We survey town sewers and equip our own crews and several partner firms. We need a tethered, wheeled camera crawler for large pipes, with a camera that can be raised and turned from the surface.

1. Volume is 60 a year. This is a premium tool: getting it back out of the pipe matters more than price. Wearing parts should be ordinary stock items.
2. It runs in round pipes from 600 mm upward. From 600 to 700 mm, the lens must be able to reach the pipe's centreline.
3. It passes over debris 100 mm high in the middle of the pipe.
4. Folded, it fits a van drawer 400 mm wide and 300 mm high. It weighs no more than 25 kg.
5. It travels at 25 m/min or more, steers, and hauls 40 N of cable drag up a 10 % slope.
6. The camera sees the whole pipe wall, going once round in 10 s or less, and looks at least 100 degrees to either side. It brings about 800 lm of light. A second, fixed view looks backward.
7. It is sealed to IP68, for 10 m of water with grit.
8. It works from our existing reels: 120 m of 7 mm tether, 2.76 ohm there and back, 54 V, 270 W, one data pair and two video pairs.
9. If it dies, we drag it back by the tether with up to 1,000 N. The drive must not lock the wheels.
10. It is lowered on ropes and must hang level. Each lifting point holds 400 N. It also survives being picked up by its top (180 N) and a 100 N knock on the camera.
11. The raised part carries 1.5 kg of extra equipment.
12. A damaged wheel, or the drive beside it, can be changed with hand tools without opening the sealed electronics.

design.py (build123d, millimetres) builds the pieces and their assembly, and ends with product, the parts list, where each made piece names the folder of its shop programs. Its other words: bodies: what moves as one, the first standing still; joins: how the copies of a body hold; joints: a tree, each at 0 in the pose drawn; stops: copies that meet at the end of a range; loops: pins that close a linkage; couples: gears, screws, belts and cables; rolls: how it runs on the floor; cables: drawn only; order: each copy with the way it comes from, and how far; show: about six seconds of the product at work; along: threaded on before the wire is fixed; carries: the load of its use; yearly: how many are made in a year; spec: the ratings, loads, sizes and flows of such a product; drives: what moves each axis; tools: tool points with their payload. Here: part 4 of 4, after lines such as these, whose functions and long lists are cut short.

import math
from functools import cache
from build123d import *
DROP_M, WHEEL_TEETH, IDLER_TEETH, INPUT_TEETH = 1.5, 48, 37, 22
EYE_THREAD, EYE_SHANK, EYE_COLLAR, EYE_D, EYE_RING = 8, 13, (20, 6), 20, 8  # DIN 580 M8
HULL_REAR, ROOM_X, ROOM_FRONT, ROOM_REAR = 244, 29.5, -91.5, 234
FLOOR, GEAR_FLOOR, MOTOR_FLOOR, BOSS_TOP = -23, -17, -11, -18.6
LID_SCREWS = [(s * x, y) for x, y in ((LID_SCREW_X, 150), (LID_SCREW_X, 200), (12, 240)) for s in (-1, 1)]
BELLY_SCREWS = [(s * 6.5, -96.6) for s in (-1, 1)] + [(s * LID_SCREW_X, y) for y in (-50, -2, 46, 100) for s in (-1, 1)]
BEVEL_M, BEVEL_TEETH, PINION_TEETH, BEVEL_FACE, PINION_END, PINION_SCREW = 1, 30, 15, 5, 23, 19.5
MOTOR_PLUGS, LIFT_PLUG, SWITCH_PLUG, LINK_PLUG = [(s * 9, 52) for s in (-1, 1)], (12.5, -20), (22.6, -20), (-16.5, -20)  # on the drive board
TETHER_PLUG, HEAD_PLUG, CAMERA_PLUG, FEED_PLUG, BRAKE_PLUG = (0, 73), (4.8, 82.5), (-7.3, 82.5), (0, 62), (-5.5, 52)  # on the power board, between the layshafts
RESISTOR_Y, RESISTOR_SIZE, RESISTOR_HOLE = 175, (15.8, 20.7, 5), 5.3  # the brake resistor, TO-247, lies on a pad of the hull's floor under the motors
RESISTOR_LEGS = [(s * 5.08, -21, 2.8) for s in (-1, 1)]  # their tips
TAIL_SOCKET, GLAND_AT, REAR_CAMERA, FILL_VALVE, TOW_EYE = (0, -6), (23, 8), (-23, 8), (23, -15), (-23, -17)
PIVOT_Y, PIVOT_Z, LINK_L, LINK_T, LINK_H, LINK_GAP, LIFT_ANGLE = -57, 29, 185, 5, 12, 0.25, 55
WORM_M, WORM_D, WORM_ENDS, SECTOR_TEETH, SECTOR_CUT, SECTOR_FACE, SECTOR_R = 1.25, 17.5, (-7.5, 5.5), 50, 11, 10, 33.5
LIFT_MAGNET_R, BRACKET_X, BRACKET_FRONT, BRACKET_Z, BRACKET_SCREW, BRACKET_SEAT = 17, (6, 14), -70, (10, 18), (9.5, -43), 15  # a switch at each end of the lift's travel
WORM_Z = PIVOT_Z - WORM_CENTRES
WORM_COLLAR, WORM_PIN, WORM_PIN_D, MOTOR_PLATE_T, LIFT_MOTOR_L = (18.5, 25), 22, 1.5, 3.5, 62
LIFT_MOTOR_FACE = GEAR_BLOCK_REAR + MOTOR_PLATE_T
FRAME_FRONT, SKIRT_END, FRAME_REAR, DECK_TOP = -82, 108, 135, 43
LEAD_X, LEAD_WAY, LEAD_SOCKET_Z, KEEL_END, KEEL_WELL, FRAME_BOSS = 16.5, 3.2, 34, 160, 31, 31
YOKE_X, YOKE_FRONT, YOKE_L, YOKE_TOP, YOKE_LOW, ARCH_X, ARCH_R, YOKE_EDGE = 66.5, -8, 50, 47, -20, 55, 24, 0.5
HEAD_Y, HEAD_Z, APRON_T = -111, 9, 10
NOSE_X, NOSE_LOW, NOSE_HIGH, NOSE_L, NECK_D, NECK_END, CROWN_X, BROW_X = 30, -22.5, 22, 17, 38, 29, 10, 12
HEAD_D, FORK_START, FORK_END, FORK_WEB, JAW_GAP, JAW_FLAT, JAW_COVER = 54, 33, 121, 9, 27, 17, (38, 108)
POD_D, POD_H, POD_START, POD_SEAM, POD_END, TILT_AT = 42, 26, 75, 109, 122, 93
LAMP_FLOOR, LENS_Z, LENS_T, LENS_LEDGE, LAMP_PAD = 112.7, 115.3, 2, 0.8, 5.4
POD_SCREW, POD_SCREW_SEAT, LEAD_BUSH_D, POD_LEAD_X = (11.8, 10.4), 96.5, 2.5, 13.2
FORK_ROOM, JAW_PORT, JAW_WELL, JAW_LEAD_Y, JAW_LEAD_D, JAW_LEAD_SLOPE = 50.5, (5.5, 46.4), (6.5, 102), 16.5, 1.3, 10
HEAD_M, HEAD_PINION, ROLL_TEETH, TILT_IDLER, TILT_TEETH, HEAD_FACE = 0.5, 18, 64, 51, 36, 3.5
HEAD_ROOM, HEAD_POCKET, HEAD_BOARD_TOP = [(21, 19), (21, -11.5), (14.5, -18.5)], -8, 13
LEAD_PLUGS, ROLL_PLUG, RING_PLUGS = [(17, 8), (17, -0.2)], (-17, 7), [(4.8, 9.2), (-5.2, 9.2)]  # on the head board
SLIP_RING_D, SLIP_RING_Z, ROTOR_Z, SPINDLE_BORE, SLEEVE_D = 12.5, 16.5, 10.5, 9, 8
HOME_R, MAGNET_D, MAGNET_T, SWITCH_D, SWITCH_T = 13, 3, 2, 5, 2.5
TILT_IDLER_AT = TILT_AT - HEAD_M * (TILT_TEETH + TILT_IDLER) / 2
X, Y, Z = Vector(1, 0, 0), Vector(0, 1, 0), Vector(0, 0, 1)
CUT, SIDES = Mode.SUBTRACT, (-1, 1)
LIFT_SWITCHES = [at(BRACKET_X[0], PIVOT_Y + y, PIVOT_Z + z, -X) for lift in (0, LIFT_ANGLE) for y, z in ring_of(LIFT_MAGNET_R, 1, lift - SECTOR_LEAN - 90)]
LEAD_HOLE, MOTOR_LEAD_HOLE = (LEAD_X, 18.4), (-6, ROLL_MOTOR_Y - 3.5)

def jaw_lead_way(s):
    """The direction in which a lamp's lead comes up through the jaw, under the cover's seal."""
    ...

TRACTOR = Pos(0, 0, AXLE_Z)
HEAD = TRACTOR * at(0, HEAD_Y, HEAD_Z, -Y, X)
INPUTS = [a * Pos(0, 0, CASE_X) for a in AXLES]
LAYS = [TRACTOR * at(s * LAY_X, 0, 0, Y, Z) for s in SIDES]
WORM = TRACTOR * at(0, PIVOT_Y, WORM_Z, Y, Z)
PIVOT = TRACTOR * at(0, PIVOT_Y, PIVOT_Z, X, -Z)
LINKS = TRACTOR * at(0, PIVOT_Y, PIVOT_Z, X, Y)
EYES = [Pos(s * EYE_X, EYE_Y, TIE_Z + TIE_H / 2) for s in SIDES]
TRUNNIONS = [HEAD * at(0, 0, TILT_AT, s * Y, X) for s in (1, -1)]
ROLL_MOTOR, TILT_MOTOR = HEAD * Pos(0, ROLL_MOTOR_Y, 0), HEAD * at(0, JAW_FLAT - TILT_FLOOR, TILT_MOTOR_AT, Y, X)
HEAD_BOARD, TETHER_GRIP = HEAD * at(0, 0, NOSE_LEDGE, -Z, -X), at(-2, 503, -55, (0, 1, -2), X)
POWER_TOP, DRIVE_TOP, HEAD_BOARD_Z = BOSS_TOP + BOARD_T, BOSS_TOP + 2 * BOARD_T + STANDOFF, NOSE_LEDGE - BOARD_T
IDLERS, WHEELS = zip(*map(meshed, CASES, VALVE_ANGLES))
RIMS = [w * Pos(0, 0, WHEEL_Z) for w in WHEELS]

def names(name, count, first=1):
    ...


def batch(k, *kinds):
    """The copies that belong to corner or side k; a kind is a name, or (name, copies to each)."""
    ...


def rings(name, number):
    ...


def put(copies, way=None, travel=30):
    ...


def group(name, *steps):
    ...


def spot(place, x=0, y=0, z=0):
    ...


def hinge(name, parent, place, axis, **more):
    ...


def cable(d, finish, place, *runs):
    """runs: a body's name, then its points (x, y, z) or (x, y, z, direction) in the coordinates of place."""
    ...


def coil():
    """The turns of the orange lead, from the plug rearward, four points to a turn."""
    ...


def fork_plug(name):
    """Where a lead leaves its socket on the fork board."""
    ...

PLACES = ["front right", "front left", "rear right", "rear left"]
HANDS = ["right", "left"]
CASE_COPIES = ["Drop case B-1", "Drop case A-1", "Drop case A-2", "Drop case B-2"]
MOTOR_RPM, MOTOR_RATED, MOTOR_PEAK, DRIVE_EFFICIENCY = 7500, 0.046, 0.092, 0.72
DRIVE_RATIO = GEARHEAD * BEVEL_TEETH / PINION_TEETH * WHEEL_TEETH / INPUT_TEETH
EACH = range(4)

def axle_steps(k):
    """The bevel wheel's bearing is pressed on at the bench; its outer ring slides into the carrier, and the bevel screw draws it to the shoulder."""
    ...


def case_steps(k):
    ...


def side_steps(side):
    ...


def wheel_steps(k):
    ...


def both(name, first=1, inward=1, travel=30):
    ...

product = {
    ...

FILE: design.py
    # Every screw that turns or shakes is set with medium thread locker. Tower bushes, tilt bushes and the tilt idler's pin are pressed in with retaining compound, which seals their seats.
    # O-rings are laid in grease, and the brake resistor on thermal paste. Worm, sector and thrust bearings run in synthetic worm gear grease. Lamp boards are bedded in thermal adhesive and potted in clear silicone up to the ledge; the lenses are bedded on that.
    "joins": [
        *[[a, b, "press"] for k in EACH for a, b in [
            batch(k, "Case bearing inner", "Wheel shaft"), batch(k, "Wheel bearing inner", "Wheel shaft"), batch(k, "Idler bearing outer", "Idler gear"),
            batch(k, "Idler bearing inner", "Idler pin"), batch(k, "Bevel bearing inner", "Bevel wheel"),
            batch(k, "Axle bearing outer", "Axle carrier"), batch(k, "Cap seal", "Input cap"),
            (f"Block dowel-{k + 1}", "Hull-1"), (f"Head dowel-{k + 1}", "Top frame-1" if k < 2 else "Head carrier-1"), *((c, f"Bridge-{k // 2 + 1}") for c in batch(k, ("Bridge dowel", 2), "Hull dowel")),
            *((c, CASE_COPIES[k]) for c in batch(k, "Idler pin", "Input seal", ("Cover dowel", 2))),
            *((c, f"Input gear-{k + 1}") for c in batch(k, ("Input bearing inner", 2))), *((c, f"Case cover-{k + 1}") for c in batch(k, ("Wheel seal", 2))),
            *((c, f"Axle carrier-{k + 1}") for c in batch(k, ("Axle seal", 2)))]],
        *[[a, b, "press"] for k in (1, 2) for a, b in [
            (f"Pinion bearing outer-{k}", "Gear block-1"), (f"Layshaft bearing outer-{k}", "Motor block-1"), (f"Tower bush-{k}", "Lid-1"), (f"Link bush-{k}", f"Inner link-{k}"), (f"Link bush-{k + 2}", f"Outer link-{k}"),
            ("Keel pin-1", f"Inner link-{k}"), ("Tie pin-1", f"Inner link-{k}"), ("Middle pin-1", f"Outer link-{k}"), (f"Slide pin-{k}", f"Outer link-{k}"), (f"Frame pin-{k}", "Top frame-1"), (f"Tilt bush-{k}", "Fork-1"),
            (f"Roll bearing outer-{k}", "Nose-1"), (f"Lead bush-{k}", "Pod face-1")]],
        *[[a, b, "press"] for a, b in [
            ("Worm bush-1", "Gear block-1"), ("Rear worm bush-1", "Gear block-1"), ("Slip ring sleeve-1", "Slip ring rotor-1"), ("Slip ring sleeve-1", "Head board-1"), ("Roll seal-1", "Nose-1"), ("Lead seal-1", "Head carrier-1"),
            *[(f"Coupling spring pin-{2 * k + n - 1}", f"{piece}-{k}") for k in (1, 2) for n, shaft in enumerate(("Layshaft", "Drive motor shaft")) for piece in (shaft, "Motor coupling")],
            ("Worm spring pin-1", "Worm shaft-1"), ("Worm spring pin-1", "Lift motor shaft-1"), ("Trunnion liner-1", "Hollow trunnion-1"), ("Tilt idler pin-1", "Fork-1"), ("Bend spring-1", "Tether plug-1")]],
        *[[f"{piece}-{k + 1}", "Fork-1" if k < 2 else "Pod face-1", "glue"] for k in EACH for piece in ("Lamp board", "Lamp lens")],
        *[[*batch(k, "Tyre valve", "Inner tube"), "glue"] for k in EACH],  # vulcanised by the tube's maker
        ["Head pinion-1", "Roll motor shaft-1", "glue"], ["Head pinion-2", "Tilt motor shaft-1", "glue"], ["Home magnet-1", "Roll wheel-1", "glue"], ["Home magnet-2", "Pod-1", "glue"],
        ["Home magnet-3", "Worm sector-1", "glue"], *[[switch, "Switch bracket-1", "glue"] for switch in names("Lift switch", 2)],
        ["Window-1", "Pod face-1", "glue"], ["Camera-1", "Pod face-1", "glue"], ["Tilt switch-1", "Fork-1", "glue"], ["Slip ring-1", "Fork board-1", "solder"],
    ],
    "joints": [
        *[hinge(f"{PLACES[k]} {part}", "chassis", places[k], X) for part, places in (("wheel", RIMS), ("idler", IDLERS), ("axle", INPUTS)) for k in EACH],
        *[hinge(f"{HANDS[k]} layshaft", "chassis", LAYS[k], Y) for k in (0, 1)],
        hinge("worm", "chassis", WORM, Y),
        hinge("lift", "chassis", PIVOT, X, range=[0, LIFT_ANGLE]),
        hinge("outer links", "lift", LINKS * Pos(LINK_L / 2, 0), X, range=[-2 * LIFT_ANGLE, 0]),
        hinge("top frame", "outer links", PIVOT, X, range=[0, LIFT_ANGLE]),
        hinge("head roll", "top frame", HEAD * Pos(0, 0, NOSE_L), Y),
        hinge("roll pinion", "top frame", ROLL_MOTOR, Y),
        hinge("pod tilt", "head roll", TRUNNIONS[0], Z, range=[-120, 120]),
        hinge("tilt idler", "head roll", HEAD * Pos(0, JAW_FLAT, TILT_IDLER_AT), Z),
        hinge("tilt pinion", "head roll", TILT_MOTOR, Z),
    ],
    "loops": [{"type": "slot", "between": between, "at": spot(LINKS, LINK_L), "axis": [1, 0, 0], "along": [0, 1, 0]} for between in (["chassis", "outer links"], ["top frame", "lift"])],
    "stops": [{"joint": "lift", "at": 0, "between": ["Stop screw-3", "Lid-1"]}, {"joint": "lift", "at": LIFT_ANGLE, "between": ["Slide pin-1", "Lid-1"]}],
    "couples": [
        *[{"follows": f"{PLACES[k]} {follower}", "drive": f"{PLACES[k]} {driver}", "ratio": ratio, "between": batch(k, *gears)} for k in (0, 1) for follower, driver, ratio, gears in (
            ("idler", "wheel", -WHEEL_TEETH / IDLER_TEETH, ("Idler gear", "Wheel gear")), ("axle", "idler", -IDLER_TEETH / INPUT_TEETH, ("Input gear", "Idler gear")))],
        *[{"follows": f"{HANDS[k]} layshaft", "drive": f"{PLACES[k]} axle", "ratio": -SIDES[k] * BEVEL_TEETH / PINION_TEETH, "between": batch(k, "Bevel pinion", "Bevel wheel")} for k in (0, 1)],
        *[{"follows": f"{PLACES[k + 2]} axle", "drive": f"{HANDS[k]} layshaft", "ratio": -SIDES[k] * PINION_TEETH / BEVEL_TEETH, "between": batch(k + 2, "Bevel wheel", "Bevel pinion")} for k in (0, 1)],
        *[{"follows": f"{PLACES[k]} {follower}", "drive": f"{PLACES[k]} {driver}", "ratio": ratio, "between": batch(k, *gears)} for k in (2, 3) for follower, driver, ratio, gears in (
            ("idler", "axle", -INPUT_TEETH / IDLER_TEETH, ("Idler gear", "Input gear")), ("wheel", "idler", -IDLER_TEETH / WHEEL_TEETH, ("Wheel gear", "Idler gear")))],
        {"follows": "worm", "drive": "lift", "ratio": -SECTOR_TEETH, "between": ["Worm-1", "Worm sector-1"]},
        {"follows": "roll pinion", "drive": "head roll", "ratio": -ROLL_TEETH / HEAD_PINION, "between": ["Head pinion-1", "Roll wheel-1"]},
        {"follows": "tilt idler", "drive": "pod tilt", "ratio": -TILT_TEETH / TILT_IDLER, "between": ["Tilt idler-1", "Tilt gear-1"]},
        {"follows": "tilt pinion", "drive": "tilt idler", "ratio": -TILT_IDLER / HEAD_PINION, "between": ["Head pinion-2", "Tilt idler-1"]},
    ],
    "rolls": {"along": [0, -1, 0], "wheels": [[f"{PLACES[k]} wheel", f"Tyre-{k + 1}"] for k in EACH]},
    "drives": [
        *[{"joint": f"{PLACES[k]} wheel", "by": batch(k, "Drive motor", "Drive motor shaft"), "rated": round(MOTOR_RATED * DRIVE_RATIO * DRIVE_EFFICIENCY, 1),
           "peak": round(MOTOR_PEAK * DRIVE_RATIO * DRIVE_EFFICIENCY, 1), "speed": round(6 * MOTOR_RPM / DRIVE_RATIO), "brake": False} for k in (0, 1)],
        {"joint": "lift", "by": ["Lift motor-1", "Lift motor shaft-1"], "rated": 11, "peak": 15, "speed": 4.7, "brake": False},  # 0.8 N m at the current limit, 39 rpm; self-locking 50:1 worm, 28 % at break-away and 40 % running
        {"joint": "head roll", "by": ["Head motor-1", "Roll motor shaft-1"], "rated": 0.3, "peak": 0.6, "speed": 60, "brake": False},  # 0.1 N m at 36 rpm, 64:18
        {"joint": "pod tilt", "by": ["Head motor-2", "Tilt motor shaft-1"], "rated": 0.18, "peak": 0.35, "speed": 100, "brake": False},  # 0.1 N m at 36 rpm, 36:18
    ],
    "tools": [{"on": "Pod face-1", "at": spot(HEAD, z=POD_END), "payload_kg": 0}, {"on": "Yoke-1", "at": spot(TRACTOR, 0, YOKE_FRONT + YOKE_L / 2, YOKE_TOP), "payload_kg": 1.5}],
    # When the wheels generate, the power board's chopper switches the brake resistor (39 ohm, 85 W) on at 57.8 V and off at 56.7 V, by the brake lead; the hull is its heat sink.
    # 12 V, 1.7 A: the power board's converter, with a resetting fuse each for head (1.5 A) and rear camera (0.2 A). 12 V, 1 A: the drive board's own, for lift and gate drivers. 3.3 V, 0.15 A: a step-down converter each on drive and head board.
    # Drive motors (36 V, 2.1 A peak each) and their encoders: the drive board's two MOSFET bridges, by the two motor leads; the controller measures the rail and cuts their duty to 36 V.
    # Lift motor (12 V, 0.56 A) and encoder: the drive board's bridge U2, by the lift lead. The lift's two end switches: two inputs of that board, by the switch leads; the lift is homed on them, not on its stops.
    # Roll and tilt motors (12 V, 0.3 A) and encoders: the head board's double bridge, by the roll lead and through the slip ring. Four lamp boards (0.9 A in all, 8 W, about 1000 lm): its LED driver, through the slip ring.
    # Camera (12 V, 0.1 A) and tilt home switch: through the slip ring and the fork board. The roll home switch and a damp sensor are on the head board; hull pressure and tilt are sensed on the drive board.
    # The head board gets 12 V, its own RS-485 pair and the video pair by the gland lead, the coiled lead and the covered lead. The tether's data pair is isolated from the power return.
    "cables": [
        cable(7, "#f4722b plastic", TRACTOR, "chassis", (0, HULL_REAR + 106, TAIL_SOCKET[1], Y), (0, HULL_REAR + 185, TAIL_SOCKET[1], Y), *((*spot(TETHER_GRIP, z=z), Plane(TETHER_GRIP).z_dir) for z in (0, 45)),
              (-8, 540, -128), (-20, 558, -158), (-39, 545, -148), (-53, 530, -112), (-72, 520, -72), (-104, 515, -26), (-148, 515, 30), (-195, 520, 74), (-240, 530, 108)),
        cable(3, "stainless steel", TRACTOR, "chassis", (TOW_EYE[0], HULL_REAR + 18, TOW_EYE[1]), tuple(spot(TETHER_GRIP, 0, 17, 6))),  # the sling is 25 shorter than the tether beside it, so the plug bears no pull
        cable(7, "#f4722b plastic", TRACTOR, "top frame", (0, KEEL_END + 68, LEAD_SOCKET_Z, Y), *coil()[:10], "chassis", *coil()[10:], (12, 385, 42), (16, 360, 29), (21, 315, 23), (GLAND_AT[0], HULL_REAR + 22, GLAND_AT[1], -Y)),
        cable(4, "black rubber", TRACTOR, "chassis", (0, HULL_REAR - 9, TAIL_SOCKET[1], -Y), (0, 190, 0), (0, 135, 16, -Y), (0, 92, 16, -Y), (*TETHER_PLUG, -3, -Z), (*TETHER_PLUG, POWER_TOP, -Z)),
        *[cable(3, "black rubber", TRACTOR, "chassis", (s * 10, 216, 11.5, (0, -1, 0.3)), (s * 10, 180, 15.5, -Y), (s * 10, 92, 15.5, -Y), (*plug, DRIVE_TOP + 1.5, -Y)) for s, plug in zip(SIDES, MOTOR_PLUGS)],
        *[cable(d, "black rubber", TRACTOR, "chassis", (fitting[0], HULL_REAR - 8, fitting[1], -Y), (s * 25.5, 218, 14.5, -Y), (s * 24, 190, 15.5), (s * 5, 135, 15.5, -Y), (s * 5, 96, 15.5, -Y), (*plug, 2, -Z), (*plug, POWER_TOP, -Z))
          for s, d, fitting, plug in ((1, 3, GLAND_AT, HEAD_PLUG), (-1, 2, REAR_CAMERA, CAMERA_PLUG))],
        cable(3, "black rubber", TRACTOR, "chassis", (*FEED_PLUG, POWER_TOP, Z), (*FEED_PLUG, -8, Z), (-3, 50, 3, -Y), (-7, 20, 3, -Y), (-7.5, -24, 3.5, -Y), (-9, -35.5, 7.5, (-1, 0, 1)), (*LINK_PLUG, DRIVE_TOP + 1.5, Y)),
        cable(2, "black rubber", TRACTOR, "chassis", (0, LIFT_MOTOR_FACE + LIFT_MOTOR_L, WORM_Z, Y), (0, 41, -4, Z), (2, 34, 3, -Y), (7.5, 0, 3, -Y), (7.5, -27, 3, -Y), (9, -34, 7, (1, 0, 2)), (*LIFT_PLUG, DRIVE_TOP + 1.5, Y)),
        *[cable(1, "black rubber", TRACTOR, "chassis", (BRACKET_X[0] + SWITCH_T, y, z, X), (BRACKET_X[1] + 0.5, y, z, X), (x, y + 5, 15.5, Y), (x, -41, 15.5, Y), (x + 4, -31, DRIVE_TOP + 2), (*SWITCH_PLUG, DRIVE_TOP + 1.5, Y))
          for x, (_, y, z) in zip((19.5, 18), (switch.position for switch in LIFT_SWITCHES))],
        *[cable(1.3, "red plastic", TRACTOR, "chassis", (x, RESISTOR_Y + y, GEAR_FLOOR + z, -Y), (s, 146, -9), (s, 141, 5), (-7.2, 130, 15.5 + s, -Y), (-7.2, 95, 15.5 + s, -Y), (-6.3 + s, 72, 6), (BRAKE_PLUG[0] + s, 57, -1), (BRAKE_PLUG[0] + 0.75 * s, BRAKE_PLUG[1], POWER_TOP, -Z))
          for s, (x, y, z) in zip(SIDES, RESISTOR_LEGS)],
        cable(3, "black rubber", TRACTOR, "top frame", (0, KEEL_END - 7, LEAD_SOCKET_Z + 4, -Y), (0, 136, 40.1, -Y), (0, 108, 40.1, -Y), (LEAD_X / 2, 90, 40.1), (LEAD_X, 72, 40.1, -Y), (LEAD_X, -61, 40.1, -Y),
              (LEAD_X, FRAME_FRONT, HEAD_Z + LEAD_HOLE[1], -Y), (LEAD_X, HEAD_Y - HEAD_POCKET + 3, HEAD_Z + LEAD_HOLE[1], -Y)),
        *[cable(1, "black rubber", HEAD, "top frame", (*LEAD_HOLE, HEAD_POCKET - 3, Z), (LEAD_X, 14, -6.5, -Y), (x, y + 3, -6.5, -Y), (x, y, HEAD_BOARD_Z, Z)) for x, y in LEAD_PLUGS],
        cable(1, "red plastic", HEAD, "top frame", (*MOTOR_LEAD_HOLE, -23, Z), (*MOTOR_LEAD_HOLE, -10, Z), (MOTOR_LEAD_HOLE[0], 13, -6.5, -Y), (-13, 7, -6.5, -X), (*ROLL_PLUG, HEAD_BOARD_Z, Z)),
        *[cable(1.5, "red plastic", HEAD, "top frame", (-s, 0, ROTOR_Z, -Z), (-s, 0, -2, -Z), (x / 2, y / 2, -7), (x, y, HEAD_BOARD_Z, Z)) for s, (x, y) in zip(SIDES, RING_PLUGS)],
        cable(1, "red plastic", HEAD, "head roll", fork_plug("tilt motor"), (5, -9.5, 46), (1, -13.3, 48.5), (0, -14.5, 52.5, Z), (0, -12, 55.5, Y)),
        cable(0.8, "black rubber", HEAD, "head roll", fork_plug("tilt switch"), (-8, 1, 46.4, -Y), (-7.5, -15, 46.4, -Y), (-5, -20, 53, Z), (-3, -20, 74, Z), (0, -JAW_FLAT, TILT_AT - HOME_R, Y)),
        cable(1.2, "black rubber", HEAD, "head roll", fork_plug("pod"), (-6.5, -10, 47), (-5.5, -16, 48, -Y), (-2, -21, 55, Z), (0, -21.3, 65, Z), (0, -22.3, 88.5, Z), (0, -18, TILT_AT, Y),
              "pod tilt", (0, -3.6, TILT_AT, Y), (0, 0, 97, Z), (0, 0, 100.4, Z)),  # threaded through trunnion and jaw before its contacts go into their plug
        *[cable(0.8, "red plastic", HEAD, "head roll", fork_plug("lamps"), (s * 5, s * 10, 45, s * Y), (s * 5, s * 18, 45, s * Y), (s * 7, s * 22.2, 50, Z), (s * JAW_WELL[0], s * 22.2, 98.5, Z), (s * JAW_WELL[0], s * 19, JAW_WELL[1] - 0.2, -s * Y),
                *((*(Vector(s * JAW_WELL[0], s * JAW_LEAD_Y, LAMP_FLOOR) + jaw_lead_way(s) * k), jaw_lead_way(s)) for k in (-8.8, -0.5)), (s * LAMP_PAD, s * 17.8, LAMP_FLOOR + 1.4)) for s in SIDES],
        *[cable(0.8, "red plastic", HEAD, "pod tilt", (s * 7, 0, 101, s * X), (s * POD_LEAD_X, 0, 107, Z), (s * POD_LEAD_X, 0, LAMP_FLOOR - 0.3, Z), (s * 13.1, -s * 2.5, LAMP_FLOOR + 1.6), (s * 14.6, -s * LAMP_PAD, LAMP_FLOOR + 1.4)) for s in SIDES],
    ],
    "order": [
        put("Hull-1"), put(names("Block dowel", 4), Z, 45), put("Power board-1", Z, 50), put(names("Board screw", 2) + names("Standoff", 4), Z, 50), put("Brake resistor-1", Z, 50), put("Resistor screw-1", Z, 50),
        group("motors", put("Motor block-1"), *(put(rings("Layshaft bearing", k), -Y, 15) for k in (1, 2)), put(names("Motor coupling", 2), Y),
              *(put(batch(k, "Drive motor", "Drive motor shaft"), Y, 20) for k in (0, 1)), put(names("Motor screw", 8), -Y, 40)),
        group("lift motor", put("Motor plate-1"), put(["Lift motor-1", "Lift motor shaft-1"], Y, 20), put(names("Lift motor screw", 2), -Y, 20)),
        group("drive line", put("Gear block-1"), {"put": ["Worm bush-1"], "path": [[0, 12, 0], [0, 0, -20]]}, put("Rear worm bush-1", Y, 20), put(rings("Thrust bearing", 1), -Z, 20), put(rings("Worm bearing", 1), -Z, 20), put("Worm-1", -Z, 20),
              put("Worm shaft-1", Y, 50), put("@lift motor", Y), put(names("Motor plate screw", 2), Y, 75), put("Worm spring pin-1", Z, 25), *(put(rings("Pinion bearing", k), -Y, 45) for k in (1, 2)),
              put(names("Layshaft", 2), Y, 100), put(names("Bevel pinion", 2), -Y, 45), put(names("Bevel pinion", 2, 3), Y, 40), put("@motors", Y), put(names("Coupling spring pin", 4), Z, 25), put(names("Pinion screw", 4), Z, 15)),
        group("lift switches", put("Switch bracket-1"), put(names("Lift switch", 2), -X, 10)),
        # Once both blocks are screwed down, each bevel pinion is pushed against its bearing and its screw is tightened.
        put("@drive line", Z, 50), put(names("Gear block screw", 2) + ["Post screw-1"] + names("Motor block screw", 2), Z, 50), put("@lift switches", Z, 20), put("Bracket screw-1", Z, 20),
        put("Drive board-1", Z), put(names("Board screw", 4, 3), Z, 20),
        *[step for k in EACH for step in axle_steps(k)],
        put("Tow eye-1", Y, 20),
        *[step for piece, ring in (("Fill valve", "Valve O-ring-1"), ("Rear camera", "Gland O-ring-2"), ("Lead gland", "Gland O-ring-1"), ("Tail socket", "Socket O-ring-1"))
          for step in (group(piece.lower(), put(f"{piece}-1"), put(ring, -Y, 15)), put(f"@{piece.lower()}", Y, 20))],
        group("pivot", put("Lift shaft-1"), *both("Lift shaft O-ring", travel=15)), group("sector", put("Worm sector-1"), put("Home magnet-3", X, 10)),
        group("lid", put("Lid-1"), put("@sector", -Z), put("@pivot", X, 40), *both("Tower bush", travel=15),
              *both("Inner link", travel=5.2), *both("Link bush", travel=10), put("Keel-1", Z), put(["Keel pin-1", "Tie pin-1"], X, 50),
              put(names("Outer link", 2), Z, 20), *both("Link bush", 3, travel=10), put("Middle pin-1", X, 50), *both("Slide pin", travel=20)),
        put("Lid seal-1", Z, 10), put("@lid", Z), put(names("Lid screw", len(LID_SCREWS)), Z, 20), put(names("Belly screw", len(BELLY_SCREWS)), -Z, 55),
        *[step for k in (1, 2) for step in (group(f"bridge {k}", put(f"Bridge-{k}"), put(batch(k - 1, ("Hull dowel", 2)), Z, 15)), put(f"@bridge {k}", -Z, 20))], put(names("Hull bolt", 4), -Z, 25),
        *[step for k in EACH for step in case_steps(k)], *side_steps(0), *side_steps(1), put(names("Lowering eye", 2), Z, 20),
        put("Nose bar-1", -Y, 50), put(names("Nose bar screw", 2), -Z, 25), *both("Lug screw", inward=-1, travel=25),
        group("pod face", put("Pod face-1"), put("Camera-1", Y, 20), put("Window-1", -Y, 10), put(names("Lead bush", 2), Y, 10), put(names("Lamp board", 2, 3), -Y, 15), put(names("Lamp lens", 2, 3), -Y, 15)),
        group("pod", put("Pod-1"), put("Home magnet-2", -Z, 10), put("Pod seal-1", -Y, 10), put("@pod face", -Y, 15), put(names("Pod screw", 4), Y, 45)),
        group("upper trunnion", put("Tilt gear-1"), *(put(ring, -Z, 15) for ring in batch(0, "Jaw O-ring", "Trunnion O-ring"))),
        group("lower trunnion", put("Hollow trunnion-1"), *(put(ring, Z, 15) for ring in batch(1, "Jaw O-ring", "Trunnion O-ring")), put("Trunnion liner-1", -Z, 20)),
        group("fork", put("Fork-1"), put("Tilt bush-1", Z, 15), put("Tilt bush-2", -Z, 15), put("@pod", -Y, 50), put("@upper trunnion", Z, 20), put("@lower trunnion", -Z, 20), put(names("Trunnion screw", 2), X, 25),
              put(["Head motor-2", "Tilt motor shaft-1"], -Z, 50), put(names("Head motor screw", 2, 3), Z, 15), put(["Head pinion-2", "Tilt idler pin-1"], Z, 15), put("Tilt idler-1", Z, 15),
              put("Tilt switch-1", -Z, 15), put(names("Lamp board", 2), -Y, 15), put(names("Lamp lens", 2), -Y, 15)),
        group("slip ring", put("Fork board-1"), put(["Slip ring-1", "Slip ring rotor-1"], Y, 15)),
        *[group(f"jaw cover {k + 1}", put(batch(k, "Jaw cover")), put(batch(k, "Jaw seal"), s * Z, 10)) for k, s in enumerate(SIDES)],
        # The fork's leads are plugged to the fork board before the spindle closes their room, and the covers go on last.
        group("head", put("Spindle-1"), put("Spindle O-ring-1", -Y, 10), put("@slip ring", -Y, 35), put(names("Head board screw", 2, 3), -Y, 15), put("@fork", -Y, 15), put(names("Fork screw", 4), Y, 35),
              *(put(copies, -s * Z, 15) for k, s in enumerate(SIDES) for copies in (f"@jaw cover {k + 1}", batch(k, ("Jaw screw", 6))))),
        group("roll wheel", put("Roll wheel-1"), put("Home magnet-1", Y, 10)),
        # The nose screws are captive behind the spindle's flange; a straight key passes the fork to turn them.
        group("nose", put("Nose-1"), put(rings("Roll bearing", 2), -Y, 15), put("Roll seal-1", -Y, 10), put(names("Nose screw", 2), -Y, 25), put("@head", -Y), put("Roll spacer-1", Y, 20), put(rings("Roll bearing", 1), Y, 20), put("@roll wheel", Y, 15),
              put(names("Roll wheel screw", 3), Y, 15), put("Slip ring sleeve-1", Y, 20), put("Head board-1", Y, 10), put(names("Head board screw", 2), Y, 15), put("Nose seal-1", Y, 10)),
        group("roll motor", put("Roll plate-1"), put(["Head motor-1", "Roll motor shaft-1"], Y, 15), put(names("Head motor screw", 2), -Y, 15), put("Head pinion-1", -Y, 10)),
        group("carrier", put("Head carrier-1"), put(names("Head dowel", 2, 3), -Y, 15), put("Lead seal-1", Y, 15), put("@roll motor", -Y, 35), put(names("Roll plate screw", 2), -Y, 15)),
        # The lead's two plugs go through keel, frame and carrier, and onto the head board before the nose closes.
        put("Lead socket-1", Y, 15),
        group("top", put("Top frame-1"), put(names("Head dowel", 2), -Y, 15), put("@carrier", -Y, 15), put(names("Frame screw", 2) + names("Brow screw", 2), -Y, 45),
              put("@nose", -Y, 15), put(names("Nose back screw", 2), Y, 35)),
        put("@top", Z, 65), *both("Frame pin", travel=22), put(names("Keel screw", 2) + names("Stop screw", 4), Z, 20),
        put("Top cover-1", Z, 15), put(names("Top cover screw", 4), Z, 15), put("Yoke-1", Z, 75), put(names("Yoke screw", 4), Z, 20),
        *[step for k in EACH for step in wheel_steps(k)],
        put("Lead plug-1", Y, 20), put("Tether plug-1", Y, 25), put("Bend spring-1", Y, 20), put("Tether grip-1", Plane(TETHER_GRIP).z_dir, 20),
    ],
    "show": [{"light": True, "seconds": 0.3}, {"move": {"roll": 380}, "seconds": 1.8}, {"move": {"lift": LIFT_ANGLE}, "seconds": 1.5}, {"move": {"pod tilt": 90}, "seconds": 0.7},
             {"move": {"head roll": 360}, "seconds": 1.6}, {"move": {"pod tilt": 0, "lift": 0}, "seconds": 1.2}, {"move": {"roll": 0}, "seconds": 1.2}],
    "carries": [{"on": ["Yoke-1"], "newtons": 15}],  # the robot is lowered on its two eyes; the lift also bears its weight if it is picked up by the yoke
    "spec": {"size": [359, None, 221], "grams": 20000, "volts": 54, "watts": 270, "ip": 68,
             "loads": [{"on": "Tow eye-1", "newtons": 1000, "way": [0, 1, 0]}, {"on": "Lowering eye-1", "newtons": 400, "way": [0, 0, 1], "at": spot(EYES[0], z=EYE_RING + EYE_D)},
                       {"on": "Yoke-1", "newtons": 180, "way": [0, 0, 1]}, {"on": "Fork-1", "newtons": 100, "way": [0, 0, -1]}, {"in": "Hull-1", "bar": 1}]},
}
